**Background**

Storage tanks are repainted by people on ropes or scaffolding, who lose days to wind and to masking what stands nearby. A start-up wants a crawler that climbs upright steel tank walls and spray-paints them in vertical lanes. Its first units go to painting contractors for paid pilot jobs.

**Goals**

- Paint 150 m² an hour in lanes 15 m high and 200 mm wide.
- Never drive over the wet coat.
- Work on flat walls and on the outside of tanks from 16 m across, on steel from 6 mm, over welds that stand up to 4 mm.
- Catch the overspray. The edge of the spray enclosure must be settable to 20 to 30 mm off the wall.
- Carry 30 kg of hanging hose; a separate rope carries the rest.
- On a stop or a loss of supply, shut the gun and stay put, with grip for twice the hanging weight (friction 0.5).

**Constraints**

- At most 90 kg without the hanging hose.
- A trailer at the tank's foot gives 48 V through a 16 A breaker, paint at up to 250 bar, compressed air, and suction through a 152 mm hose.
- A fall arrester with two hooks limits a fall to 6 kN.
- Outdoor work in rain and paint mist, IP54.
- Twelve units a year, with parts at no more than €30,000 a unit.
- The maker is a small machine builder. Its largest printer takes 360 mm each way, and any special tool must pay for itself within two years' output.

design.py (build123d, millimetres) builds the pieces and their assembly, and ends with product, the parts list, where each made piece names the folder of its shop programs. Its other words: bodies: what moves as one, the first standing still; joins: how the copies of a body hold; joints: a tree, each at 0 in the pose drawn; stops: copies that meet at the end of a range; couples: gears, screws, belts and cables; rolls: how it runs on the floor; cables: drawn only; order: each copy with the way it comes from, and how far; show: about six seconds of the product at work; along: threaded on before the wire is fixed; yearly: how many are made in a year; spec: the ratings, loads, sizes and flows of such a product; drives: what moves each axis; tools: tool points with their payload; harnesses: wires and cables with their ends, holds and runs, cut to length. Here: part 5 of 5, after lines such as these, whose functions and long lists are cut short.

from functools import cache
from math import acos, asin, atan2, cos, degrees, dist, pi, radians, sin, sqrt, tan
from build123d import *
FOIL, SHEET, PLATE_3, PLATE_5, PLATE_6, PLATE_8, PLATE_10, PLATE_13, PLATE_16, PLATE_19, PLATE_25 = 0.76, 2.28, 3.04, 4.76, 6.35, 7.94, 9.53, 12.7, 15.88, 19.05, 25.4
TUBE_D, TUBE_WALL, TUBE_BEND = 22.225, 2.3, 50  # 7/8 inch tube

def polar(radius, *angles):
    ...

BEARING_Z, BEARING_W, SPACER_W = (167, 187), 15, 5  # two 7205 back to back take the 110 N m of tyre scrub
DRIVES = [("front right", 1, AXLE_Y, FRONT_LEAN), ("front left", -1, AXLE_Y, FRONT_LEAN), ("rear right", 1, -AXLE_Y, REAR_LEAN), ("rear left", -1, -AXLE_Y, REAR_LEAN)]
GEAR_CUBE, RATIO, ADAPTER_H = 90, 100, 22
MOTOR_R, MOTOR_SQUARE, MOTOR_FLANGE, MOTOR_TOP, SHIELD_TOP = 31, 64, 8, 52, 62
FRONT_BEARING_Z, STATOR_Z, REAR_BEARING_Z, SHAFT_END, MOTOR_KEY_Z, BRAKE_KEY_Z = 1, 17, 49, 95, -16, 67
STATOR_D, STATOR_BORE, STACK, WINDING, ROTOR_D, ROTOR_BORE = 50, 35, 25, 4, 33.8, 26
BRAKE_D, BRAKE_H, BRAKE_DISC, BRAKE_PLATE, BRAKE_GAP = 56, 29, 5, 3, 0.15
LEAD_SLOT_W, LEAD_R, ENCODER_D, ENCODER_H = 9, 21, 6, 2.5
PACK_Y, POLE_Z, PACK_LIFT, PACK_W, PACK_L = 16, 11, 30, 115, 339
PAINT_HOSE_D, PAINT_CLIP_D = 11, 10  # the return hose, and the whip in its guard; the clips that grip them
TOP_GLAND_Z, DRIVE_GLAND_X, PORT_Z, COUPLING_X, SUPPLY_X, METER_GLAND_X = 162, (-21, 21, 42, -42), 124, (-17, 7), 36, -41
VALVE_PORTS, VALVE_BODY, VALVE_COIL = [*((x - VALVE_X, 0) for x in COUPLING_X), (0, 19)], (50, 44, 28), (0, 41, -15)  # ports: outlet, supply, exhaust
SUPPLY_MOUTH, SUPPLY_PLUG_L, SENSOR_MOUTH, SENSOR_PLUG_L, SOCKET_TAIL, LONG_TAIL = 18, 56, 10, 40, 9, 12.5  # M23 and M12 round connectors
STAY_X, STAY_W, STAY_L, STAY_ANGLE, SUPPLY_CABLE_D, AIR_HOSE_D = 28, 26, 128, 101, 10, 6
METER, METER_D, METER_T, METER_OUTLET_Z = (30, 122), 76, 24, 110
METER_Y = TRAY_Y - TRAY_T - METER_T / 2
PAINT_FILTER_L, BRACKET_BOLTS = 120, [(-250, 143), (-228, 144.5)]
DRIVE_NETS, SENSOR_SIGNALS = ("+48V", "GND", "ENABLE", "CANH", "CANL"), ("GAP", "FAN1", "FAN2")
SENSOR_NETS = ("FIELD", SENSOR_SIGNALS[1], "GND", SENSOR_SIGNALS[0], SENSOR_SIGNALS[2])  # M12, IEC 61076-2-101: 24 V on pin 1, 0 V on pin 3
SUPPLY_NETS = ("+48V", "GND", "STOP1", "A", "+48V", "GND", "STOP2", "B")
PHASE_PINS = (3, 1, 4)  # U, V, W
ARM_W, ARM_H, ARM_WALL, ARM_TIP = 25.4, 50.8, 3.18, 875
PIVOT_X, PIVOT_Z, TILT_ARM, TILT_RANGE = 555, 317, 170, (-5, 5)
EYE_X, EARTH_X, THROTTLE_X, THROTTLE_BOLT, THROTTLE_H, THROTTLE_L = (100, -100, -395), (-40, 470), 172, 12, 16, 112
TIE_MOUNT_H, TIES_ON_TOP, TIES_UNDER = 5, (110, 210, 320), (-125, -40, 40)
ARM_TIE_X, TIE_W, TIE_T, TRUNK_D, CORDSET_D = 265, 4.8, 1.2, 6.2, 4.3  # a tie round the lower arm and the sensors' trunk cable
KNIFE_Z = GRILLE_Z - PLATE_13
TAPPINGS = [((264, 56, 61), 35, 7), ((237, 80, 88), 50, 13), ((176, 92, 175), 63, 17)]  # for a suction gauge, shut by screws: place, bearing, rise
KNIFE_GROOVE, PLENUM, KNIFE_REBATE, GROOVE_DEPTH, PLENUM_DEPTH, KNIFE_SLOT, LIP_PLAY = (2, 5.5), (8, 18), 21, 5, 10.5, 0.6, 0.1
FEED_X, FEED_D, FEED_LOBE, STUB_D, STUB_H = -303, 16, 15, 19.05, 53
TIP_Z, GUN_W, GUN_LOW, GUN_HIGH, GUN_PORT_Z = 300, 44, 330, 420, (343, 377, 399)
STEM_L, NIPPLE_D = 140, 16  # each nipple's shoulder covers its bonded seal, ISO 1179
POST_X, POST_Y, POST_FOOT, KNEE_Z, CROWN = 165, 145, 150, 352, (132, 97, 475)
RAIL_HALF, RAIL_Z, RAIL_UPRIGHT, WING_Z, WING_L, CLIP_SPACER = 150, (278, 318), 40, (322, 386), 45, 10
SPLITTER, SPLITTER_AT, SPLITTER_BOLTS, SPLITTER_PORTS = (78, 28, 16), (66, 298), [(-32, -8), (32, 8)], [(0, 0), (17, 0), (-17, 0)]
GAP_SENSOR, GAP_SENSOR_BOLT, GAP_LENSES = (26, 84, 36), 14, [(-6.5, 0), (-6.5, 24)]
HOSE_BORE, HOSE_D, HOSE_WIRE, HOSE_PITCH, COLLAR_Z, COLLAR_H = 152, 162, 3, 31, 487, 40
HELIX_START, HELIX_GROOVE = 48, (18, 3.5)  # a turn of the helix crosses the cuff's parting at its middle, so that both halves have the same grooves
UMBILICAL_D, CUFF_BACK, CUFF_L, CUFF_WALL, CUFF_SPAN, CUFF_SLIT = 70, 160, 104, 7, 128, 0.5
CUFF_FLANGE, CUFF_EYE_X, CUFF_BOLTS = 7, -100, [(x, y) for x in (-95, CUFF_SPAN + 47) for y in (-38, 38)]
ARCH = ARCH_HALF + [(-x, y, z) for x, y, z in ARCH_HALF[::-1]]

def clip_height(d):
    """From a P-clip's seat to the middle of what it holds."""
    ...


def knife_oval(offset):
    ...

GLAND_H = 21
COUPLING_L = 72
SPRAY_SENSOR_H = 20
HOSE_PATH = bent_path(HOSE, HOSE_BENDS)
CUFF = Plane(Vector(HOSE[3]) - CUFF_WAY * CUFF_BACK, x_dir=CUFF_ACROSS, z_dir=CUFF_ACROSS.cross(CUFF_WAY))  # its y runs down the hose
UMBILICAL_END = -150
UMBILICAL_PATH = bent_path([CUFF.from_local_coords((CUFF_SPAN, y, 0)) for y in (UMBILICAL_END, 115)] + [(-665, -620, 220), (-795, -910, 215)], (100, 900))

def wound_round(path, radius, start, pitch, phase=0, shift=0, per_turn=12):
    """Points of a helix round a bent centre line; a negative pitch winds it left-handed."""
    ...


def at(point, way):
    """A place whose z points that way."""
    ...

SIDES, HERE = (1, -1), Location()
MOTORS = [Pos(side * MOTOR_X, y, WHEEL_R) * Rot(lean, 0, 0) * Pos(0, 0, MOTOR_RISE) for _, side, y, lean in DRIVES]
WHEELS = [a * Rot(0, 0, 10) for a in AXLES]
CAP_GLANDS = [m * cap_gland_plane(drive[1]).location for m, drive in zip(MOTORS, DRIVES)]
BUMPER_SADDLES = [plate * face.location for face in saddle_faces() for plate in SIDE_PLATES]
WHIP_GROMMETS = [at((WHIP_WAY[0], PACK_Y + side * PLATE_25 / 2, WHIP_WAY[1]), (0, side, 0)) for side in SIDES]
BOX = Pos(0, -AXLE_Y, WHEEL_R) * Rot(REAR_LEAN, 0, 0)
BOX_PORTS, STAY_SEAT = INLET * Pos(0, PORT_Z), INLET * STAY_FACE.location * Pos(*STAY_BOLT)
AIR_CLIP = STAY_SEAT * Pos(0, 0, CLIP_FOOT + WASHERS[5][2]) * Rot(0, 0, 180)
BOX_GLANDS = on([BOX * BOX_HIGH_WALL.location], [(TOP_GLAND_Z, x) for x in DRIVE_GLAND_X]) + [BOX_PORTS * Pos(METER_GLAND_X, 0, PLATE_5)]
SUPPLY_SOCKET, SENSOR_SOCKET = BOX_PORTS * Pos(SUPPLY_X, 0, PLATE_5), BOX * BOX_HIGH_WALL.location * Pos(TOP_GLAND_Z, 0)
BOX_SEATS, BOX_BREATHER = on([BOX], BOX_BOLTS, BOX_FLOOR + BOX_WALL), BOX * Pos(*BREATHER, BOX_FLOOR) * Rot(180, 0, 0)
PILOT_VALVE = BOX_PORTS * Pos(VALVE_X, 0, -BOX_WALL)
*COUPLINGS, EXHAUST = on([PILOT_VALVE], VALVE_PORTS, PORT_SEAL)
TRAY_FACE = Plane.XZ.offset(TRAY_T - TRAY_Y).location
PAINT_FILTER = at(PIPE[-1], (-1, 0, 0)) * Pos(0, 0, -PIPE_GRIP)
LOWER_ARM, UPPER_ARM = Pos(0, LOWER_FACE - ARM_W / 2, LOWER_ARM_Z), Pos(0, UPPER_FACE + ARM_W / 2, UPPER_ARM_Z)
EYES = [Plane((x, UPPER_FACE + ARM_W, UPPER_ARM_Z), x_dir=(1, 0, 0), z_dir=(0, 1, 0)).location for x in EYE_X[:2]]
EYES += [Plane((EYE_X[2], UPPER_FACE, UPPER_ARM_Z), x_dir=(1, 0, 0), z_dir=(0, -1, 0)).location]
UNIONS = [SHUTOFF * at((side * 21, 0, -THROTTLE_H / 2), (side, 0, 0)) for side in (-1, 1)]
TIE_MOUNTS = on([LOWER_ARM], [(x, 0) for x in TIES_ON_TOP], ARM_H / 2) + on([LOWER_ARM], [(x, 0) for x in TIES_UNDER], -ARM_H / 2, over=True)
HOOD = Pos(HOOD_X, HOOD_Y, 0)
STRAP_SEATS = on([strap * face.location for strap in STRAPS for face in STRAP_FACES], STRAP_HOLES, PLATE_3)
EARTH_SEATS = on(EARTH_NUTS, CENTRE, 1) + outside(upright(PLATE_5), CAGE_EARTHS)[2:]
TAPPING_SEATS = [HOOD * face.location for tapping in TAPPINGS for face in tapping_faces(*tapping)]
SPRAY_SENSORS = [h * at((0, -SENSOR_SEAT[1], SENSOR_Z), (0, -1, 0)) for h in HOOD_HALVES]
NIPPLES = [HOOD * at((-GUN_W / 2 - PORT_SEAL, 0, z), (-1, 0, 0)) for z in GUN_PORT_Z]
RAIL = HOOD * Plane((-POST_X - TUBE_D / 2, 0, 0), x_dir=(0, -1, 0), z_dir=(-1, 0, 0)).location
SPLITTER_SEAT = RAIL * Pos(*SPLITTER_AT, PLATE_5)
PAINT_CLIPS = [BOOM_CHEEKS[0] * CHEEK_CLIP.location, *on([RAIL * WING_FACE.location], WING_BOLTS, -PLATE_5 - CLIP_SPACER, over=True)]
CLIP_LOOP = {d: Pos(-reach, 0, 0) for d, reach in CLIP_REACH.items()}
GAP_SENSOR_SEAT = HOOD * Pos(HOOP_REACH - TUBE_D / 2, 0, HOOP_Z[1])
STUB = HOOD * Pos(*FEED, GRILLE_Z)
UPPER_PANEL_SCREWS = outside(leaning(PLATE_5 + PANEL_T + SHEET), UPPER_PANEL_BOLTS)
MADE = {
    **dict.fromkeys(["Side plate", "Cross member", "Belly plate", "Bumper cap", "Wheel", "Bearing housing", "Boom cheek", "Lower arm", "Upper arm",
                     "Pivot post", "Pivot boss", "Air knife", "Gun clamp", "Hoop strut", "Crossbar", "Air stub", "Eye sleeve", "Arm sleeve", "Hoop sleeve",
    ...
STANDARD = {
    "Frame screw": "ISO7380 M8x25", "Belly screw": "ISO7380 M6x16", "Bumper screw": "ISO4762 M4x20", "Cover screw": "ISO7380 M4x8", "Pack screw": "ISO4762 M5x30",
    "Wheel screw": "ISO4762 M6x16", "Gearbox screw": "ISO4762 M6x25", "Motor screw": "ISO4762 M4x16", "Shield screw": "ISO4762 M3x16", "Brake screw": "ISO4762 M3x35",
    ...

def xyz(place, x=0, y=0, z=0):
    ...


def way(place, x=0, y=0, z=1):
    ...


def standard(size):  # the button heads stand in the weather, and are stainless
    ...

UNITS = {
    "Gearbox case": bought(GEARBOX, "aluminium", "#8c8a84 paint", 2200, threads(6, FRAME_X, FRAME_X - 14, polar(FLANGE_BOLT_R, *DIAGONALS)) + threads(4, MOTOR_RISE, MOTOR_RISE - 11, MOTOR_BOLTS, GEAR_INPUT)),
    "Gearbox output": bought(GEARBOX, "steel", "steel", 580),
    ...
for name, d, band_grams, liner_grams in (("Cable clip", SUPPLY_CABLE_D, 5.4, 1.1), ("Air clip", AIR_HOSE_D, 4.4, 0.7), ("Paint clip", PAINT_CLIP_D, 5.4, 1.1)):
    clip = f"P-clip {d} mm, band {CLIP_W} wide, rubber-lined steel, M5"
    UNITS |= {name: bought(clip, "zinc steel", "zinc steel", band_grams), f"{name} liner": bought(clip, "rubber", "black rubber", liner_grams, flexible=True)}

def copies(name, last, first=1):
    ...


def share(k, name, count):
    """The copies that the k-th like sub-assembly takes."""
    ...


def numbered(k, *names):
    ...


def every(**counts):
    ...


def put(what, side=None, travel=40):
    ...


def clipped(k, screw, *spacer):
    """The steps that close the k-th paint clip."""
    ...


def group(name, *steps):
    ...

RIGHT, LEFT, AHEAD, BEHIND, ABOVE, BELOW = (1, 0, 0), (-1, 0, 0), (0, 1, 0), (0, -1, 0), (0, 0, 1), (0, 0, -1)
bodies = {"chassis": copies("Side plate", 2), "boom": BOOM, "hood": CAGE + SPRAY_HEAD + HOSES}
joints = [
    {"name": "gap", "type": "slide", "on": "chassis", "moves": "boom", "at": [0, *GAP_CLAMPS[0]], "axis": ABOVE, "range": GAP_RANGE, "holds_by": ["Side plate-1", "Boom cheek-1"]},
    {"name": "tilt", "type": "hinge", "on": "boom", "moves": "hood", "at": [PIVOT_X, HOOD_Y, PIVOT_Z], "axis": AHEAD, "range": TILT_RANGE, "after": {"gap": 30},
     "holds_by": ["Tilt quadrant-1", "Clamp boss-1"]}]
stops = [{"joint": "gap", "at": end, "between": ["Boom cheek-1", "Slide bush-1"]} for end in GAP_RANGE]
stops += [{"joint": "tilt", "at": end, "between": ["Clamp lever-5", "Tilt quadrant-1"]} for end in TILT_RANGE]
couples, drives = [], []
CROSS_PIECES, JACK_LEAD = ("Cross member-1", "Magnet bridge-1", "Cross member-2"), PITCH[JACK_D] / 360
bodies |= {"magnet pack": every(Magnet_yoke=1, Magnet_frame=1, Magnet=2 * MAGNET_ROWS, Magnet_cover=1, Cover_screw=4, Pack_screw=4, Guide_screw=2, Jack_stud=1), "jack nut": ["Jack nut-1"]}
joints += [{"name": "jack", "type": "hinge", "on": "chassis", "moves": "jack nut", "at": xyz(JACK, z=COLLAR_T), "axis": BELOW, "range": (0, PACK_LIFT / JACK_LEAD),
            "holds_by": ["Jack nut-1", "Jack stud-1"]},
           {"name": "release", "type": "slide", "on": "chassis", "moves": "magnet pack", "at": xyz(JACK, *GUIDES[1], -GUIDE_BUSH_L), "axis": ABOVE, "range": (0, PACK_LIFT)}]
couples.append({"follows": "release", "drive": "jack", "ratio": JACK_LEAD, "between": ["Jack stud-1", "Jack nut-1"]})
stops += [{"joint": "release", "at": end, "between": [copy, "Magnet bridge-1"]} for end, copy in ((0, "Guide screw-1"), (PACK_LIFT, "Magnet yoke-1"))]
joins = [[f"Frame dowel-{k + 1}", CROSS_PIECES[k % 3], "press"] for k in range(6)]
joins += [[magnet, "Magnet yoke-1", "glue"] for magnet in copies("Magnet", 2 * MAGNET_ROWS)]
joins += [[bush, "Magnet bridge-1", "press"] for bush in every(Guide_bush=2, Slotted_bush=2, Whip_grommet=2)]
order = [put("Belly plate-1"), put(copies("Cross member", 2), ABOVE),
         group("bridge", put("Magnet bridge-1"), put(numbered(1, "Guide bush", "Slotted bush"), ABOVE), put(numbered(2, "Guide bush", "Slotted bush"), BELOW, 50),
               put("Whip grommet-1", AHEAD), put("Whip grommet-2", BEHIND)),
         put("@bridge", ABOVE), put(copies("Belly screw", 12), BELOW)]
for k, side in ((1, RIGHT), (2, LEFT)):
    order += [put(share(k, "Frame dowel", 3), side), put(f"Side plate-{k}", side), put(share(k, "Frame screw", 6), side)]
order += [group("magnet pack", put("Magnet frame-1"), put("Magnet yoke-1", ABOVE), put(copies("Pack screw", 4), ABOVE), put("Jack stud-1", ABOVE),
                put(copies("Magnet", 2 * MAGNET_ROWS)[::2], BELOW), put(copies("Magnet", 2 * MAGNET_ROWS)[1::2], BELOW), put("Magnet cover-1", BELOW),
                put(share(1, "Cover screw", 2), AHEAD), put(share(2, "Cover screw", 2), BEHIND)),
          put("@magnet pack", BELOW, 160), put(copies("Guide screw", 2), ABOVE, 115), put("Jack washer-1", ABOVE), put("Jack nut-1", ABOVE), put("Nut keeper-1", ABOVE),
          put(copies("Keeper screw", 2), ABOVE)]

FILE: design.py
# The four wheel drives, the rear ones first
for k in (4, 3, 2, 1):
    (name, side, *_), motor, axle, gland = DRIVES[k - 1], MOTORS[k - 1], WHEELS[k - 1], CAP_GLANDS[k - 1]
    wheel, rotor, cap = f"{name} wheel", f"{name} rotor", f"{'Right' if side > 0 else 'Left'} head cap-{(k + 1) // 2}"
    top, out = way(motor), way(axle)
    bodies[wheel] = numbered(k, "Wheel", "Tyre", "Axle", "Axle key", "Axle locknut", "Inner spacer", "Gearbox output") + share(k, "Wheel screw", 6) + share(k, "Wheel bearing inner", 2)
    bodies[rotor] = numbered(k, "Motor shaft", "Rotor", "Front bearing inner", "Rear bearing inner", "Motor key", "Brake key", "Brake disc", "Encoder magnet", "Gearbox input")
    joints += [{"name": wheel, "type": "hinge", "on": "chassis", "moves": wheel, "at": xyz(axle, z=BEARING_Z[1]), "axis": LEFT},
               {"name": rotor, "type": "hinge", "on": "chassis", "moves": rotor, "at": xyz(motor, z=STATOR_Z), "axis": top}]
    couples.append({"follows": rotor, "drive": wheel, "ratio": side * RATIO, "between": numbered(k, "Gearbox input", "Gearbox output"), "unit": True})
    drives.append({"joint": wheel, "by": numbered(k, "Stator", "Rotor"), "rated": 54, "peak": 155, "speed": 160, "brake": True})
    joins += [[*numbered(k, a, b), how] for a, b, how in (
        ("Tyre", "Wheel", "glue"), ("Stator", "Motor housing", "glue"), ("Rotor", "Motor shaft", "glue"), ("Encoder magnet", "Motor shaft", "glue"),
        ("Front bearing inner", "Motor shaft", "press"), ("Rear bearing inner", "Motor shaft", "press"), ("Front bearing outer", "Motor housing", "press"),
        ("Axle seal", "Bearing housing", "press"), ("Circlip", "Bearing housing", "snap"))]
    joins += [[ring, f"Axle-{k}", "press"] for ring in share(k, "Wheel bearing inner", 2)]  # the outer rings lie between shoulder and circlip
    joins += [[insert, f"Head tub-{k}", "press"] for insert in share(k, "Tub insert", 3)]  # knurled and melted in, as all inserts
    order += [
        group(rotor, put(f"Motor shaft-{k}"), put(f"Rotor-{k}", top, 90), put(f"Encoder magnet-{k}", top)),
        group(f"{name} tub", put(f"Head tub-{k}"), put(share(k, "Tub insert", 3), top), put(f"Neck seal-{k}", way(motor, z=-1), 10)),
        group(f"{name} cap", put(cap), put(f"Gland-{k}", way(gland)), {"put": [f"Gland nut-{k}"], "path": [way(gland, z=-12), way(motor, z=-40)]}),
        group(f"{name} drive", put(f"Motor housing-{k}"), put(numbered(k, "Front bearing inner", "Front bearing outer"), top, 60), put(numbered(k, "Stator", "Windings"), top, 50),
              put(f"@{rotor}", top, 90), put(numbered(k, "Rear bearing inner", "Rear bearing outer"), top, 55), put(f"Wave spring-{k}", top, 55),
              put(f"End shield-{k}", top, 55), put(share(k, "Shield screw", 4), top),
              put(numbered(k, "Motor key", "Brake key"), way(motor, 0, 1, 0)), put(numbered(k, "Brake body", "Brake plate", "Brake disc"), top), put(share(k, "Brake screw", 3), top),
              put(numbered(k, "Gearbox case", "Gearbox input", "Gearbox output"), way(motor, z=-1)), put(share(k, "Motor screw", 4), top),
              put(f"@{name} tub", top, 60), *[put(copy, flank) for n, flank in ((2 * k - 1, RIGHT), (2 * k, LEFT)) for copy in numbered(n, "Tub washer", "Tub screw")],
              put(f"Driver board-{k}", top), put(share(k, "Standoff", 3), top),
              put(f"Head gasket-{k}", top), put(f"@{name} cap", top), put(share(k, "Cap washer", 3), top), put(share(k, "Cap screw", 3), top)),
        {"put": [f"@{name} drive"], "path": [way(axle, z=-6), [0, 0, 300]]},
        group(f"{name} cartridge", put(f"Bearing housing-{k}"), put(numbered(2 * k - 1, "Wheel bearing inner", "Wheel bearing outer"), out, 55),
              put(numbered(k, "Inner spacer", "Outer spacer"), out), put(numbered(2 * k, "Wheel bearing inner", "Wheel bearing outer"), out), put(f"Circlip-{k}", out),
              put(f"Axle seal-{k}", out), put(f"Axle-{k}", out, 125), put(f"Axle locknut-{k}", way(axle, z=-1), 75), put(f"Axle key-{k}", way(axle, 0, 1, 0))),
        put(f"@{name} cartridge", out, 85), put(share(k, "Gearbox screw", 4), out),
        group(wheel, put(f"Wheel-{k}"), put(f"Tyre-{k}", way(axle, z=-1), 70)), put(f"@{wheel}", out, 70), put(share(k, "Wheel screw", 6), out)]

# Bumpers
for k, face in enumerate(BUMPER_SADDLES[::4], 1):
    joins += [[cap, f"Bumper-{k}", "clamp"] for cap in share(k, "Bumper cap", 4)]
    order += [put(f"Bumper-{k}", way(face)), put(share(k, "Bumper cap", 4), way(face)), put(share(k, "Bumper screw", 8), way(face))]

# Paint line and control box
LID_WAY, PORT_WAY, TOP_WAY = way(BOX), way(BOX_PORTS), way(BOX, 0, 1, 0)
UNDER_GLANDS = [way(BOX, z=20), way(BOX, 0, -260, 0)]
joins += [["Paint pipe-1", unit, "crimp"] for unit in ("Flow meter-1", "Paint filter-1")]  # cutting-ring fittings, which come undone with a spanner
joins += [["Box pane-1", "Box lid-1", "glue"], ["Bumper cap-9", "Paint filter-1", "clamp"]]
joins += [[insert, "Control box-1", "press"] for insert in every(Board_insert=4, Lid_insert=4, Inlet_insert=4)]

order += [
    put("Box tray-1", BEHIND, 200), put(copies("Tray screw", 4), BEHIND, 20), put("Flow meter-1", BEHIND, 35), put(copies("Meter screw", 2), BEHIND, 32),
    put("Paint pipe-1", LEFT, 20), put("Paint filter-1", LEFT), {"put": ["Filter bracket-1"], "path": [[30, 0, 0], [0, 0, -20], [0, -130, 0]]},
    put(copies("Bracket screw", 2), RIGHT, 20), put("Bumper cap-9", ABOVE), put(copies("Bumper screw", 18, 17), ABOVE),
    group("control box", put("Control box-1"), put(every(Board_insert=4, Lid_insert=4), LID_WAY, 80), put([*copies("Gland", 8, 5), "Sensor socket-1"], TOP_WAY),
          put(copies("Inlet insert", 4), PORT_WAY), put("Inlet plate-1", PORT_WAY), put(copies("Inlet screw", 4), PORT_WAY), put(["Small gland-1", "Supply socket-1"], PORT_WAY),
          {"put": [*copies("Gland nut", 8, 5), "Sensor socket nut-1"], "path": [way(BOX, 0, -15, 0), way(BOX, z=40)]},
          {"put": ["Gland nut-9", "Supply socket nut-1", "Pilot valve-1"], "path": [way(BOX, 0, 15, 0), way(BOX, z=80)]}, put(copies("Valve screw", 3), PORT_WAY),
          put(copies("Port seal", 3), PORT_WAY), put("Silencer-1", PORT_WAY), put(copies("Air coupling", 2), PORT_WAY),
          put("Breather-1", way(BOX_BREATHER)), put("Gland nut-10", LID_WAY, 80)),
    {"put": ["@control box"], "path": UNDER_GLANDS}, put(copies("Box washer", 4), LID_WAY, 90), put(copies("Box screw", 4), LID_WAY, 90),
    put("Controller board-1", LID_WAY, 80), put(copies("Board screw", 4), LID_WAY, 80),
    put("Box gasket-1", LID_WAY), group("lid", put("Box lid-1"), put("Box pane-1", LID_WAY)), {"put": ["@lid"], "path": UNDER_GLANDS}, put(copies("Lid screw", 4), LID_WAY),
    put("Supply plug-1", PORT_WAY, 20), put("Sensor plug-1", TOP_WAY, 15),
    put(numbered(1, "Cable clip", "Cable clip liner"), way(STAY_SEAT)), put("Clip washer-5", way(STAY_SEAT)),
    put(numbered(1, "Air clip", "Air clip liner"), way(STAY_SEAT, 1, 0, 0), 20), put("Clip washer-4", way(STAY_SEAT)), put("Clip screw-2", way(STAY_SEAT))]

# Boom
joins += [["Pivot post-1", "Upper arm-1", "weld"], ["Tilt quadrant-1", "Upper arm-1", "weld"], ["Pivot bush-1", "Lower arm-1", "press"], ["Pivot bush-2", "Pivot post-1", "press"]]
joins += [[mount, "Lower arm-1", "glue"] for mount in copies("Tie mount", 6)] + [[nut, "Upper arm-1", "crimp"] for nut in copies("Earth nut", 2)]
for k, inside, outside in ((1, LEFT, RIGHT), (2, RIGHT, LEFT)):
    joins += [[bush, f"Side plate-{k}", "press"] for bush in share(k, "Slide bush", 2)]
    order += [put(share(k, "Slide bush", 2), outside, 100), {"put": [f"Boom cheek-{k}"], "path": [[13 * inside[0], 0, 0], [0, 0, 200]]},
              put(share(k, "Lever washer", 2), inside, 10), put(share(k, "Clamp lever", 2), inside, 28)]
order += [
    group("upper arm", put("Upper arm-1"), put("Pivot post-1", ABOVE), put("Tilt quadrant-1", AHEAD), put(copies("Eye sleeve", 3) + share(2, "Arm sleeve", 4), AHEAD), put("Pivot bush-2", BEHIND),
          put(copies("Eye bolt", 2), AHEAD, 50), put(["Eye bolt-3", *copies("Eye washer", 2)], BEHIND, 50), put(copies("Eye nut", 2), BEHIND),
          put("Eye washer-3", AHEAD), put("Eye nut-3", AHEAD), put(copies("Earth nut", 2), ABOVE), put(copies("Earth screw", 2), ABOVE)),
    put("@upper arm", AHEAD, 80), put(share(2, "Arm washer", 4), AHEAD), put(share(2, "Arm screw", 4), AHEAD, 50),
    group("lower arm", put("Lower arm-1"), put(["Pivot bush-1", *share(1, "Arm sleeve", 4)], AHEAD), put("Air shutoff-1", BELOW), put(copies("Shutoff screw", 2), BELOW),
          put("Shutoff union-1", LEFT), put("Shutoff union-2", RIGHT), put(share(1, "Tie mount", 3), ABOVE), put(share(2, "Tie mount", 3), BELOW)),
    {"put": ["@lower arm"], "path": [[0, -10, 0], [0, 0, 300]]}, put(share(1, "Arm washer", 4), BEHIND), put(share(1, "Arm screw", 4), BEHIND, 50),
    *clipped(1, "Clip screw-1")]

# Cage
END_OF_QUARTER = (1, 2, 2, 1)
WELDS = [("Cage floor-1", plate) for plate in every(Band_end=2, Band_flank=4, Band_skirt=4, Cage_cheek=2)]
WELDS += [(f"Band flank-{k}", f"Band end-{end}") for k, end in enumerate(END_OF_QUARTER, 1)]
WELDS += [(f"Cage arch-{k}", other) for k in (1, 2) for other in numbered(k, "Cage cheek", "Panel frame") + every(Lower_hoop=2, Upper_hoop=1, Crossbar=2, Hose_rail=1)]
WELDS += [(strut, hoop) for strut in copies("Hoop strut", 2) for hoop in numbered(1, "Lower hoop", "Upper hoop")]
WELDS += [numbered(k, "Pivot boss", "Cage cheek") for k in (1, 2)]
joins += [[*pair, "weld"] for pair in WELDS]  # TIG, in a jig
panels = []
for k, side, leaning_side in ((1, BEHIND, way(UPPER_PANEL_SCREWS[0])), (2, AHEAD, way(UPPER_PANEL_SCREWS[-1]))):
    panels += [put(f"Lower panel-{k}", side), put(f"Lower lattice-{k}", side), put(share(k, "Lower panel screw", 4), side),
               put(f"Upper panel-{k}", leaning_side), put(f"Upper lattice-{k}", leaning_side), put(share(k, "Upper panel screw", 3), leaning_side)]
order += [group("cage", put("Cage floor-1"), put("Band end-1", RIGHT), put("Band end-2", LEFT), put(copies("Band flank", 4), ABOVE, 140), put(["Band skirt-1", "Band skirt-3"], ABOVE, 100),
                put(["Band skirt-2", "Band skirt-4"], ABOVE, 100), put(copies("Band strap", 4), ABOVE, 100),
                *[put(share(k, "Strap screw", 2), way(seat)) for k, seat in enumerate(STRAP_SEATS[::2], 1)],
                put("Cage cheek-1", ABOVE), put("Cage arch-1", AHEAD), put(copies("Crossbar", 2), AHEAD), put("Cage arch-2", AHEAD), put("Hose rail-1", LEFT, 80),
                put("Cage cheek-2", ABOVE, 450), put("Lower hoop-1", RIGHT), put("Lower hoop-2", LEFT, 80), put(copies("Hoop strut", 2), ABOVE),
                {"put": ["Upper hoop-1"], "path": [[0, 0, 8], [60, 0, 0]]}, put(numbered(1, "Panel frame", "Pivot boss"), BEHIND), put(numbered(2, "Panel frame", "Pivot boss"), AHEAD),
                put("Pivot insert-1", BEHIND), put(["Pivot insert-2", "Clamp boss-1"], AHEAD), put("Boss nut-1", BEHIND), put(copies("Earth screw", 4, 3), AHEAD),
                put(copies("Hoop sleeve", 4), ABOVE), put(copies("Handle", 2), ABOVE), put(copies("Handle washer", 4), BELOW), put(copies("Handle screw", 4), BELOW),
                put(copies("Hoop sleeve", 6, 5), RIGHT), put("Gap sensor-1", LEFT), put(copies("Hood washer", 22, 21), RIGHT), put(copies("Gap sensor screw", 2), RIGHT), *panels)]

# Spray head
joins += [[insert, f"Shell {part}", "press"] for insert, part in zip(copies("Deck insert", 8), ("end-1", "end-2", "end-2", "end-1", "side-2", "side-2", "side-1", "side-1"))]
joins += [[insert, "Horn-1", "press"] for insert in copies("Horn insert", 2)] + [[insert, "Duct cone-1", "press"] for insert in copies("Hatch insert", 2)]
joins += [[f"Tapping insert-{k}", f"Shell end-{end}", "press"] for k, end in enumerate(END_OF_QUARTER * len(TAPPINGS), 1)]
joins += [[*numbered(k, "Sensor nut", "Shell side"), "glue"] for k in (1, 2)] + [["Air stub-1", "Air knife-1", "weld"], ["Knife lip-1", "Air knife-1", "glue"]]
joins += [["Duct head-1", "Duct cone-1", "glue"], ["Horn-1", "Duct head-1", "glue"], ["Gun cowl-1", "Duct head-1", "glue"], ["Gun cowl-1", "Duct cone-1", "glue"]]
seams, blanks = [], [put(f"Blanking screw-{k}", way(seat), 90) for k, seat in enumerate(TAPPING_SEATS, 1)]
for k, front, back in ((1, RIGHT, LEFT), (2, LEFT, RIGHT)):
    seams += [put(share(k, "Hood washer", 4), front, 7), put(share(k, "Seam screw", 4), front, 16), put(share(k + 2, "Hood washer", 4), back, 7.5), put(share(k, "Seam nut", 4), back, 7)]
order += [
    group("shell", put("Shell end-1"), put(copies("Shell side", 2), LEFT), put("Shell end-2", LEFT), *seams, put(copies("Deck insert", 8), ABOVE),
          put("Sensor nut-1", BEHIND), put("Sensor nut-2", AHEAD),
          *[put(f"Tapping insert-{k}", way(seat)) for k, seat in enumerate(TAPPING_SEATS, 1)], *blanks[4:]),
    group("gun", put("Spray gun-1"), put("Gun clamp-1", RIGHT), put(copies("Gun screw", 2), RIGHT, 25)),
    group("gun deck", put("Gun deck-1"), put("Gun post-1", ABOVE), put("Post screw-1", BELOW), put("@gun", ABOVE, 120), put("Pinch screw-1", BEHIND)),
    group("duct", put("Duct cone-1"), put("Duct head-1", ABOVE), put("Gun cowl-1", BELOW, 230), put("Horn-1", RIGHT),
          put(every(Horn_insert=2, Hatch_insert=2), RIGHT), put(copies("Horn spacer", 2), RIGHT), put("Horn cap-1", RIGHT), put(copies("Horn screw", 2), RIGHT)),
    group("spray head", put("@shell"), put("@gun deck", ABOVE), put("@duct", ABOVE, 200), *[{"put": [f"Deck screw-{k}" for k in numbers], "path": [[0, 0, 20], [side * 150, 0, 0]]}
                                                                                 for side, numbers in ((1, (1, 4, 5, 8)), (-1, (2, 3, 6, 7)))]),
    group("grille", put("Suction grille-1"), put("Liner-1", ABOVE), put(copies("Liner screw", 4), BELOW), put(share(5, "Hood washer", 4), ABOVE),
          put(copies("Liner nut", 4), ABOVE)),
    group("air knife", put("Air knife-1"), put("Air stub-1", ABOVE), put("Knife lip-1", BELOW)),
    *[group(f"nipple {k}", put(f"Gun nipple-{k}"), put(f"Gun seal-{k}", RIGHT)) for k in (1, 2, 3)],
    group("hood", put("@spray head"), put("@cage", ABOVE, 540), *[put(f"@nipple {k}", LEFT, 320) for k in (1, 2, 3)],
          *clipped(2, "Wing screw-1", "Clip spacer-1"), *clipped(3, "Wing screw-2", "Clip spacer-2"), put("Sensor splitter-1", LEFT), put(copies("Splitter screw", 2), LEFT),
          put("Spray sensor-1", BEHIND, 90), put("Spray sensor-2", AHEAD, 90),
          {"put": ["Gun hatch-1"], "path": [[3, 0, 0], [15, 0, 12], [67, 0, 0], [0, 0, 250]]}, {"put": copies("Thumb screw", 2), "path": [[60, 0, 0], [0, 0, 300]]}, *blanks[:4],
          put(copies("Shell screw", 4), BELOW), put("@grille", BELOW, 250), put("@air knife", BELOW, 70), put(copies("Rim screw", 12), BELOW)),
    {"put": ["@hood"], "path": [[0, 0, 40], [700, 0, 0]]}, put(copies("Thrust washer", 2), RIGHT, 60), put("Pivot screw-1", BEHIND, 50), put("Pivot screw-2", AHEAD, 50),
    put("Lever washer-5", AHEAD), put("Clamp lever-5", AHEAD), {"put": ["Arm tie-1"], "in_place": "tied"}]
joins.append(["Arm tie-1", "Lower arm-1", "tie"])

# Suction hose and umbilical
joins += [["Hose collar-1", "Suction hose-1", "clamp"], ["Suction hose-1", "Duct head-1", "press"], ["Cuff half-1", "Suction hose-1", "clamp"], ["Cuff half-1", "Umbilical-1", "clamp"]]
CUFF_UP, CUFF_DOWN = way(CUFF.location), way(CUFF.location, z=-1)
order += [put("Hose collar-1", ABOVE, 60), put(["Suction hose-1", "Hose helix-1"], ABOVE, 60), put("Cuff half-2", CUFF_DOWN, 100), put("Umbilical-1", CUFF_UP, 60),
          put("Cuff half-1", CUFF_UP, 100), put(share(1, "Cuff washer", 4), CUFF_UP), put(copies("Cuff screw", 4), CUFF_UP),
          put(share(2, "Cuff washer", 4), CUFF_DOWN), put(copies("Cuff nut", 4), CUFF_DOWN)]


# ================================================================ wiring and hoses
# 48 V, 13 A: from the trailer, which has the 16 A breaker and a shunt regulator for the 200 W that come back on the way down, through the umbilical to the controller.
#   A 5 A fuse and a five-core cable to each driver board, which feeds its motor (rms: 3 A climbing, 4.5 A rated, 13 A peak at low speed).
#   If the supply is lost on the way down, each driver board shuts its bridge off and sets its brake at 57 V.
# 24 V, 3 A: converter on the controller. Through a 0.5 A fuse to the flow meter, the gap sensor and both spray sensors.
# ENABLE, 24 V, 1.7 A: through a 2.5 A fuse and two force-guided relays in series; it feeds the four brakes and the gun's pilot valve, and releases the gate drivers.
#   Each relay has its own core and its own contact of the stop button at the trailer, which also drops the 48 V contactor there.
# Earth: a wire to the boom, one on to the cage, one to the suction hose's helix; the chassis through its bare clamps; gun, post and deck through the conductive paint hoses.
# 12 V and 3.3 V: converters on the boards, for gate drivers, rotor encoders, inclinometer and processors. CAN links the boards, RS-485 the trailer.
JACKET = 23.5  # from the middle of a gland to where the cable is stripped


def end(copy, by, place, x=0, y=0, z=0, **more):
    """A wire or hose leaves that point of a place, along its z."""
    return {"on": copy, "by": by, "at": xyz(place, x, y, z), "out": way(place), **more}


def socket(board, reference):
    return {"board": board, "ref": reference, "fitted_in_place": True}


def earth_ring(k, out):
    return {"on": f"Earth screw-{k}", "by": "ring M5", "at": xyz(EARTH_SEATS[k - 1]), "out": out, "row": way(EARTH_SEATS[k - 1])}


def in_gland(copy, place):
    return {"by": copy, "at": xyz(place, z=GLAND_H / 2), "along": way(place)}


def stripped(gland):
    return {"by": "strip", "at": xyz(gland, z=GLAND_H / 2 - JACKET), "along": way(gland)}


def tie(copy, point, along):
    return {"tie": copy, "at": list(point), "along": list(along)}


def tape(copy, point, along):
    return {"by": "tape", "on": copy, "at": list(point), "along": list(along)}


def on_mounts(numbers, d):
    return {f"t{k}": tie(f"Tie mount-{k}", xyz(TIE_MOUNTS[k - 1], z=TIE_MOUNT_H + d / 2), RIGHT) for k in numbers}


def on_post(k, z, d, by=tape):
    """Held to an inner post of the cage."""
    return by(f"Cage arch-{k}", xyz(HOOD, -POST_X - (TUBE_D + d) / 2, -SIDES[k - 1] * POST_Y, z), BELOW)


def on_hose(distance, toward, d):
    """Taped across the suction hose, that far from the hood."""
    along = HOSE_PATH % (distance / HOSE_PATH.length)
    across = along.cross(Vector(toward)).normalized()
    return tape("Suction hose-1", HOSE_PATH @ (distance / HOSE_PATH.length) + across.cross(along) * ((HOSE_D + d) / 2 + HOSE_WIRE), across)


def in_clip(liner, seat, d):
    return {"by": liner, "at": xyz(seat * CLIP_LOOP[d], z=clip_height(d)), "along": way(seat, 0, 1, 0)}


def via(place, *points):
    return [xyz(place, *p) for p in points]


def line(name, kind, d, first, last, run, holds=None, cover=None, **more):
    """One hose or jacketed cable between two ends."""
    return {"name": name, "ends": {"a": first, "b": last}, "holds": holds or {}, "runs": [{"via": ["a", *run, "b"], **({"cover": cover} if cover else {})}],
            "cables": [{"kind": kind, "d": d, "from": "a", "to": "b", **more}]}


def cordset(name, signal, leaves, sensor, run, holds):
    """From the splitter to one sensor, with both plugs moulded on. IEC 61076-2-104: 24 V on pin 1, 0 V on pin 3, the output on pin 4."""
    port = end("Sensor splitter-1", "M8 3", SPLITTER_SEAT, *SPLITTER_PORTS[SENSOR_SIGNALS.index(signal)], SPLITTER[2], exit=leaves, keyed=f"label, {name.lower()}")
    return line(name, "3x0.25 PUR cable", CORDSET_D, port, sensor, run, holds,
                cores=[[net, pin, pin, colour, 0.04] for net, pin, colour in zip(("FIELD", "GND", signal), "134", SENSOR_COLOURS)])


CONTROL, TAIL = "Controller board-1", CUFF.location * Pos(CUFF_SPAN, UMBILICAL_END) * Rot(90, 0, 0)
DRIVE_CORES = list(zip(DRIVE_NETS, ("red", "black", "orange", "white", "blue"), (3, 3.4, 0.4, 0.05, 0.05)))
DRIVE_LOOPS = [[(20, 128, 134), (-10, 138, 148), (-21, 116, 162)], [(-26, 132, 130), (-4, 148, 132), (18, 140, 154), (21, 118, 162)],
               [(28, 48, 248), (28, 100, 240), (40, 136, 200), (42, 118, 166)], [(-28, 48, 248), (-28, 100, 240), (-40, 136, 200), (-42, 118, 166)]]
DRIVE_LENGTHS = (155, 180, 240, 240)
harnesses = []
for k, ((name, side, *_), motor, cap, box) in enumerate(zip(DRIVES, MOTORS, CAP_GLANDS, BOX_GLANDS), 1):
    driver, brake_lead = f"Driver board-{k}", polar(1, -65)[0]
    harnesses += [
        {"name": f"Motor, {name}", "after": driver,
         "ends": {"bridge": {**socket(driver, "J2"), "amps": 13},  # high-current contacts
                  "coils": end(f"Windings-{k}", "lead", motor, 0, -LEAD_R, STATOR_Z + STACK + WINDING, row=RIGHT, pitch=2.5)},
         "runs": [["coils", 128, *via(motor, (0, -24, 54), (0, -36, 64), (0, -41, 80), (0, -45, 100), (0, -48, 126), (0, -39, 137)), "bridge"]],
         "wires": [[phase, f"bridge.{pin}", f"coils.{lead}", f"AWG18 {colour} silicone", 4.5]
                   for lead, (phase, pin, colour) in enumerate(zip("UVW", PHASE_PINS, ("red", "black", "white")), 1)]},
        {"name": f"Brake, {name}", "after": driver,
         "ends": {"switch": socket(driver, "J3"), "coil": end(f"Brake body-{k}", "lead", motor * at((0, 0, SHIELD_TOP + 20), (*brake_lead, 0)), z=BRAKE_D / 2, row=RIGHT, pitch=1.8)},
         "runs": [["coil", 80, *via(motor, (13, -36, 85), (8, -43, 99), (10, -45, 114), (12, -38, 123)), "switch"]],
         "wires": [["ENABLE", "switch.1", "coil.1", "AWG24 red", 0.4], ["BRAKE", "switch.2", "coil.2", "AWG24 blue", 0.4]]},
        {"name": f"Drive cable, {name}", "after": "Board screw-1",
         "ends": {"driver": {**socket(driver, "J1"), "after": f"Standoff-{3 * k}"}, "head": stripped(cap), "box": stripped(box),
                  "control": {**socket(CONTROL, f"J{k + 1}"), "keyed": f"label, drive {k}"}},
         "holds": {"g1": in_gland(f"Gland-{k}", cap), "g2": in_gland(f"Gland-{k + 4}", box)},
         "runs": [["driver", 46, "head"], ["head", JACKET, "g1", DRIVE_LENGTHS[k - 1], *via(BOX, *DRIVE_LOOPS[k - 1]), "g2", JACKET, "box"], ["box", 64, "control"]],
         "cables": [{"kind": "5x0.5 blue PUR cable with a twisted pair", "d": 6.2, "from": "head", "to": "box",
                     "cores": [[net, str(pin), str(pin), colour, amps] for pin, (net, colour, amps) in enumerate(DRIVE_CORES, 1)]}],
         "wires": [[f"DRIVE{k}>{net}" if (pin, plug) == (1, "control") else net, f"{plug}.{pin}", f"{jacket}.{pin}", f"0.5 mm2 {colour}", amps]
                   for plug, jacket in (("driver", "head"), ("control", "box")) for pin, (net, colour, amps) in enumerate(DRIVE_CORES, 1)]}]

SUPPLY_CORES = list(zip(SUPPLY_NETS, ("1 mm2", "1 mm2", "0.25 mm2", "0.25 mm2") * 2, ("red", "black", "yellow", "white", "brown", "blue", "orange", "grey"), (6.5, 6.5, 0.05, 0.05) * 2))
SENSOR_COLOURS = ("brown", "blue", "black")
TRUNK_CORES = list(zip(SENSOR_NETS, ("brown", "white", "blue", "black", "grey"), (0.12, 0.01, 0.12, 0.01, 0.01)))
LEG = [b - a for a, b in zip(ARCH[1], ARCH[2])]
LEG_TIE = [(a + b) / 2 for a, b in zip(ARCH[1], ARCH[2])]
harnesses += [
    {"name": "Supply socket", "after": "Board screw-1",
     "ends": {"control": socket(CONTROL, "J1"), "panel": end("Supply socket-1", "lead", SUPPLY_SOCKET * Rot(180, 0, 0), z=LONG_TAIL)},
     "runs": [["control", 54.5, "panel"]],
     "wires": [[net, f"control.{pin}", f"panel.{pin}", f"{size} {colour}", amps] for pin, (net, size, colour, amps) in enumerate(SUPPLY_CORES, 1)]},
    {"name": "Supply cable",
     "ends": {"box": end("Supply socket-1", "M23 8", SUPPLY_SOCKET, z=SUPPLY_MOUTH + SUPPLY_PLUG_L, drawn="Supply plug-1"), "trailer": end("Umbilical-1", "lead", TAIL, 8, -22)},
     "holds": {"stay": in_clip("Cable clip liner-1", STAY_SEAT, SUPPLY_CABLE_D)},
     "runs": [["box", 52, "stay", 855, [42, -490, 145], [22, -590, 162], [-44, -652, 205], [-138, -584, 290], [-190, -440, 360], [-212, -320, 400], [-262, -278, 392], "trailer"]],
     "cables": [{"kind": "4x1 + 4x0.25 grey PUR cable with twisted pairs", "d": 10, "from": "box", "to": "trailer",
                 "cores": [[net, str(pin), str(pin), f"{colour} {size}", amps] for pin, (net, size, colour, amps) in enumerate(SUPPLY_CORES, 1)]}]},
    {"name": "Pilot valve", "after": "Board screw-1",
     "ends": {"control": socket(CONTROL, "J8"), "coil": end("Pilot valve-1", "lead", PILOT_VALVE * at(VALVE_COIL, BELOW), z=11, row=RIGHT, pitch=2)},
     "runs": [["control", 80, "coil"]], "wires": [["ENABLE", "control.1", "coil.1", "AWG24 red", 0.13], ["VALVE", "control.2", "coil.2", "AWG24 black", 0.13]]},
    {"name": "Flow meter", "after": "Board screw-1",
     "ends": {"control": socket(CONTROL, "J7"), "box": stripped(BOX_GLANDS[4]), "meter": end("Flow meter-1", "lead", at((METER[0], METER_Y, METER[1]), (-1, 0, 1)), z=METER_D / 2)},
     "holds": {"g": in_gland("Small gland-1", BOX_GLANDS[4])},
     "runs": [["control", 85, *via(BOX, (METER_GLAND_X, -54, 142)), "box"], ["box", JACKET, "g", 240, [-38, -340, 176], [-30, -338, 143], [-26, -290, 148], [-30, -250, 166], [-20, -230, 166], "meter"]],
     "cables": [{"kind": "3x0.25 PUR cable", "d": 4.3, "from": "box", "to": "meter",
                 "cores": [[net, str(pin), str(pin), colour, 0.03] for pin, (net, colour) in enumerate(zip(("FIELD", "GND", "FLOW"), SENSOR_COLOURS), 1)]}],
     "wires": [[net, f"control.{pin}", f"box.{pin}", f"0.25 mm2 {colour}", 0.03] for pin, (net, colour) in enumerate(zip(("FIELD", "GND", "FLOW"), SENSOR_COLOURS), 1)]},
    {"name": "Sensor socket", "after": "Board screw-1",
     "ends": {"control": socket(CONTROL, "J6"), "panel": end("Sensor socket-1", "lead", SENSOR_SOCKET * Rot(180, 0, 0), z=SOCKET_TAIL)},
     "runs": [["control", 65, "panel"]],
     "wires": [[net, f"control.{pin}", f"panel.{pin}", f"AWG26 {colour}", amps] for pin, (net, colour, amps) in enumerate(TRUNK_CORES, 1)]},
    line("Hood sensors", "5x0.5 PUR cable", TRUNK_D, end("Sensor socket-1", "M12 5", SENSOR_SOCKET, z=SENSOR_MOUTH + SENSOR_PLUG_L, drawn="Sensor plug-1"),
         end("Sensor splitter-1", "lead", SPLITTER_SEAT * at((SPLITTER[0] / 2, 0, SPLITTER[2] / 2), RIGHT)),
         [190, [2, -50, 335], [15, -42, 362], [55, -22, 372], "t1", 101, "t2", 55.5, "arm", 55.5, "t3", 160, [370, -2, 385], [405, 26, 385], "post", 69],
         {**on_mounts((1, 2, 3), TRUNK_D), "arm": {"by": "Arm tie-1", "at": xyz(LOWER_ARM, ARM_TIE_X, 0, (ARM_H + TRUNK_D) / 2), "along": RIGHT}, "post": on_post(1, 340, TRUNK_D, tie)},
         cores=[[net, str(pin), str(pin), colour, amps] for pin, (net, colour, amps) in enumerate(TRUNK_CORES, 1)]),
    cordset("Gap sensor", "GAP", ABOVE, end("Gap sensor-1", "M8 3", GAP_SENSOR_SEAT * at((-GAP_SENSOR[0], -25, 0), LEFT)),
            [145, "leg1", 205, *via(HOOD, (-140, -106, 468), (-95, -105, 487)), "crown", 205, *via(HOOD, (95, -105, 487), (140, -106, 468)), "leg2", 205,
             *via(HOOD, (192, -110, 355), (205, -45, 328))],
            {"leg1": tie("Cage arch-1", xyz(HOOD, -LEG_TIE[0] - 14, -LEG_TIE[1], LEG_TIE[2]), (-LEG[0], -LEG[1], LEG[2])),
             "crown": tie("Cage arch-1", xyz(HOOD, 0, -CROWN[1] - 8, CROWN[2] + 11), RIGHT),
             "leg2": tape("Cage arch-1", xyz(HOOD, LEG_TIE[0] + 13, -LEG_TIE[1], LEG_TIE[2]), (-LEG[0], LEG[1], -LEG[2]))}),
    cordset("Lower spray sensor", "FAN1", BEHIND, end("Spray sensor-1", "M8 3", SPRAY_SENSORS[0], z=SPRAY_SENSOR_H, exit=LEFT),
            [120, *via(HOOD, (-200, -138, 280)), "post", 290, *via(HOOD, (-184, -164, 185), (-165, -174, 140), (-80, -186, 122))], {"post": on_post(1, 230, CORDSET_D)}),
    cordset("Upper spray sensor", "FAN2", AHEAD, end("Spray sensor-2", "M8 3", SPRAY_SENSORS[1], z=SPRAY_SENSOR_H, exit=LEFT),
            [145, "rail", 112, *via(HOOD, (-185, 130, 285)), "post", 290, *via(HOOD, (-184, 163, 185), (-170, 168, 140), (-80, 186, 122))],
            {"rail": tie("Hose rail-1", xyz(RAIL, -0.6 * RAIL_HALF, SPLITTER_AT[1], PLATE_5 + CORDSET_D / 2), AHEAD), "post": on_post(2, 230, CORDSET_D)}),
    {"name": "Earth",  # leads off the charge that airless spraying builds up
     "ends": {"trailer": end("Umbilical-1", "lead", TAIL, -12, -24), "boom": earth_ring(1, BEHIND)},
     "holds": {"h": on_hose(770, (0, -0.5, 1), 4)},
     "runs": [["trailer", 420, [-250, -256, 422], [-160, -222, 486], [-90, -180, 565], "h", 730, [-66, -50, 622], [-66, 40, 560], [-50, 170, 380], [-40, 290, 235], "boom"]],
     "wires": [["PE", "trailer.1", "boom.1", "4 mm2 green flex", 0]]},
    {"name": "Cage bond", "ends": {"boom": earth_ring(2, RIGHT), "cage": earth_ring(3, BELOW)},
     "runs": [["boom", 130, [512, 358, 232], [502, 345, 275], "cage"]], "wires": [["PE", "boom.1", "cage.1", "2.5 mm2 green flex", 0]]},
    {"name": "Hose bond", "ends": {"cage": earth_ring(4, ABOVE), "helix": end("Hose helix-1", "lead", HOOD * at((0, HOSE_D / 2 + 2, COLLAR_Z + HELIX_START), AHEAD))},
     "runs": [["cage", 245, *via(HOOD, (20, 174, 360), (12, 135, 470)), "helix"]], "wires": [["PE", "cage.1", "helix.1", "2.5 mm2 green flex", 0]]}]

AIR, PAINT = "blue PU hose 6x4", "black airless paint hose, 350 bar"
UNION_L = THROTTLE_L / 2 - 21
ON_CHEEK, WHIP_ON_WING, RETURN_ON_WING = (in_clip(f"Paint clip liner-{k}", seat, PAINT_CLIP_D) for k, seat in enumerate(PAINT_CLIPS, 1))
harnesses += [
    line("Air supply", AIR, AIR_HOSE_D, end("Umbilical-1", "fitting", TAIL, 22, -10), end("Air coupling-2", "fitting", COUPLINGS[1], z=COUPLING_L),
         [665, [-262, -282, 378], [-218, -325, 368], [-204, -415, 328], [-156, -535, 278], [-76, -568, 238], [-3, -505, 193], "stay", 61],
         {"stay": in_clip("Air clip liner-1", AIR_CLIP, AIR_HOSE_D)}),
    line("Pilot air to the shut-off", AIR, AIR_HOSE_D, end("Air coupling-1", "fitting", COUPLINGS[0], z=COUPLING_L), end("Shutoff union-1", "fitting", UNIONS[0], z=UNION_L),
         [925, [-14, -420, 165], [-35, -485, 190], [-110, -525, 225], [-181, -490, 258], [-228, -370, 280], [-240, -200, 270], [-235, -70, 285], "t4", 85.3, "t5", 80.3, "t6", 76.3],
         on_mounts((4, 5, 6), AIR_HOSE_D)),
    line("Pilot air to the gun", "black PU hose 6x4", AIR_HOSE_D, end("Shutoff union-2", "fitting", UNIONS[1], z=UNION_L), end("Gun nipple-3", "fitting", NIPPLES[2], z=STEM_L),
         [375, [300, 0, 288], [338, 55, 320], [345, 125, 375], [375, 170, 395]]),
    line("Paint supply", PAINT, 12, end("Umbilical-1", "fitting", TAIL, 16, 20), end("Paint filter-1", "fitting", PAINT_FILTER, z=PAINT_FILTER_L),
         [560, [-262, -252, 335], [-250, -205, 275], [-305, -190, 215], [-365, -240, 185], [-340, -300, 170], [-270, -310, 168]]),
    line("Paint whip", PAINT, 9, end("Flow meter-1", "fitting", TRAY_FACE * at((METER[0], METER_OUTLET_Z, -32), BELOW)), end("Gun nipple-1", "fitting", NIPPLES[0], z=STEM_L),
         [206, "bridge", 475, [12, 110, 140], [-20, 165, 240], [35, 182, 340], "cheek", 223, [260, 200, 348], "wing", 62],
         {"bridge": {"by": "Whip grommet-1", "at": xyz(WHIP_GROMMETS[0], z=-6), "along": AHEAD}, "cheek": ON_CHEEK, "wing": WHIP_ON_WING}, "spiral"),
    line("Paint return", PAINT, PAINT_HOSE_D, end("Umbilical-1", "fitting", TAIL * at((16, -31, -12), (0.4, -0.55, -0.73))), end("Gun nipple-2", "fitting", NIPPLES[1], z=STEM_L),
         [1050, [-380, -390, 374], [-406, -507, 365], [-358, -643, 320], [-279, -673, 265], [-236, -571, 222], [-225, -376, 250], "h", 740, [-228, 10, 435], [-190, 100, 520],
          [-134, 105, 630], [-54, 100, 675], [44, 100, 660], [115, 95, 620], "loop", 325, [205, 100, 445], [280, 160, 388], "wing", 62],
         {"h": on_hose(1000, (0, 0.3, -1), PAINT_HOSE_D), "loop": on_hose(550, (0, 1, -0.3), PAINT_HOSE_D), "wing": RETURN_ON_WING}),
    line("Shield air", "black corrugated air hose 25x19", 25, end("Umbilical-1", "fitting", TAIL, -8, 4), end("Air stub-1", "fitting", STUB, z=STUB_H),
         [1115, [-210, -225, 388], [-90, -165, 410], [10, -122, 432], [85, -92, 455], [165, -50, 468], [255, 30, 440], [295, 115, 340], [303, 170, 215]])]

# The sling and rope of the fall arrester, the strap that carries the cuff, and the umbilical's mesh grip, which hangs on the same eye by its own wire.
# Rope and hoses go on to the tank's rim and to the trailer, and are cut short here
SLING_TOP, GRIP_CORDS, GRIP_PITCH = [30, 800, 195], 7, 300
cables = [{"d": 14, "finish": "#7a4fa8 webbing", "through": [["boom", xyz(eye, z=36), AHEAD], ["boom", SLING_TOP, AHEAD]]} for eye in EYES[:2]]
cables += [{"d": 5, "finish": "stainless steel", "through": [["boom", SLING_TOP, AHEAD], ["boom", [23, 950, 197], AHEAD]]},
           {"d": 8, "finish": "black webbing", "through": [["boom", xyz(EYES[2], z=39), [-0.3, -0.85, 0.45]], ["hood", xyz(CUFF.location, CUFF_EYE_X), way(CUFF.location, z=-1)]]},
           {"d": 4, "finish": "steel", "through": [["boom", xyz(EYES[2], z=41), BEHIND], ["hood", xyz(CUFF.location, CUFF_SPAN, CUFF_L / 2 + 30, UMBILICAL_D / 2 + 2), [-0.3, -0.95, 0.1]]]}]
for pitch in (GRIP_PITCH, -GRIP_PITCH):
    for k in range(GRIP_CORDS):
        cord = wound_round(UMBILICAL_PATH, UMBILICAL_D / 2 + 1.5, CUFF_L / 2 - UMBILICAL_END - 22, pitch, 2 * pi * k / GRIP_CORDS)
        cables.append({"d": 2, "finish": "steel", "through": [["hood", [round(v, 1) for v in p], [round(v, 3) for v in (after - before).normalized()]]
                                                                          for before, p, after in list(zip(cord, cord[1:], cord[2:]))[::2]]})

product = {
    "name": "Magnetic tank-wall crawler with an enclosed paint spray head",
    "yearly": 12,
    "pieces": {**{name: {"folder": name.lower().replace(" ", "_"), "material": material, "finish": finish} for name, (material, finish) in MADE.items()},
               **{name: standard(size) for name, size in STANDARD.items()}, **UNITS},
    "bodies": bodies, "joins": joins, "joints": joints, "stops": stops, "couples": couples, "drives": drives,
    "rolls": {"along": AHEAD, "wheels": [[f"{drive[0]} wheel", f"Tyre-{k}"] for k, drive in enumerate(DRIVES, 1)]},
    "tools": [{"on": "Spray gun-1", "at": xyz(HOOD, z=TIP_Z), "payload_kg": 0},
              {"on": "Eye bolt-3", "at": xyz(EYES[2], z=28), "payload_kg": 30}],  # the loop of hoses up to the rope that carries the rest
    "cables": cables, "harnesses": harnesses, "order": order,
    "show": [{"move": {"jack": PACK_LIFT / JACK_LEAD, "gap": 30}, "seconds": 0.9}, {"move": {"tilt": TILT_RANGE[0]}, "seconds": 0.5}, {"move": {"tilt": TILT_RANGE[1]}, "seconds": 0.6},
             {"move": {"tilt": 0, "gap": 0, "jack": 0}, "seconds": 1}, {"move": {"roll": 800}, "seconds": 3, "steady": True}],
    "spec": {"grams": 75000, "volts": 48, "watts": 620, "ip": 54,  # mass: an estimate, 70 kg and 5 kg of hose
             "loads": [{"on": "Magnet yoke-1", "newtons": 6500, "way": BELOW}, {"on": "Eye bolt-3", "newtons": 300, "way": BEHIND},
                       *({"on": eye, "newtons": 3000, "way": AHEAD} for eye in copies("Eye bolt", 2)),  # the arrester limits a fall to 6 kN
                       {"in": "Paint pipe-1", "bar": 250}],
             "flows": [{"of": "air", "bar": 0.3, "in": xyz(STUB, z=STUB_H - 3), "out": xyz(HOOD, -knife_oval(KNIFE_GROOVE[0] + KNIFE_SLOT / 2)[0], 0, KNIFE_Z + 1), "bore": KNIFE_SLOT}]},
}
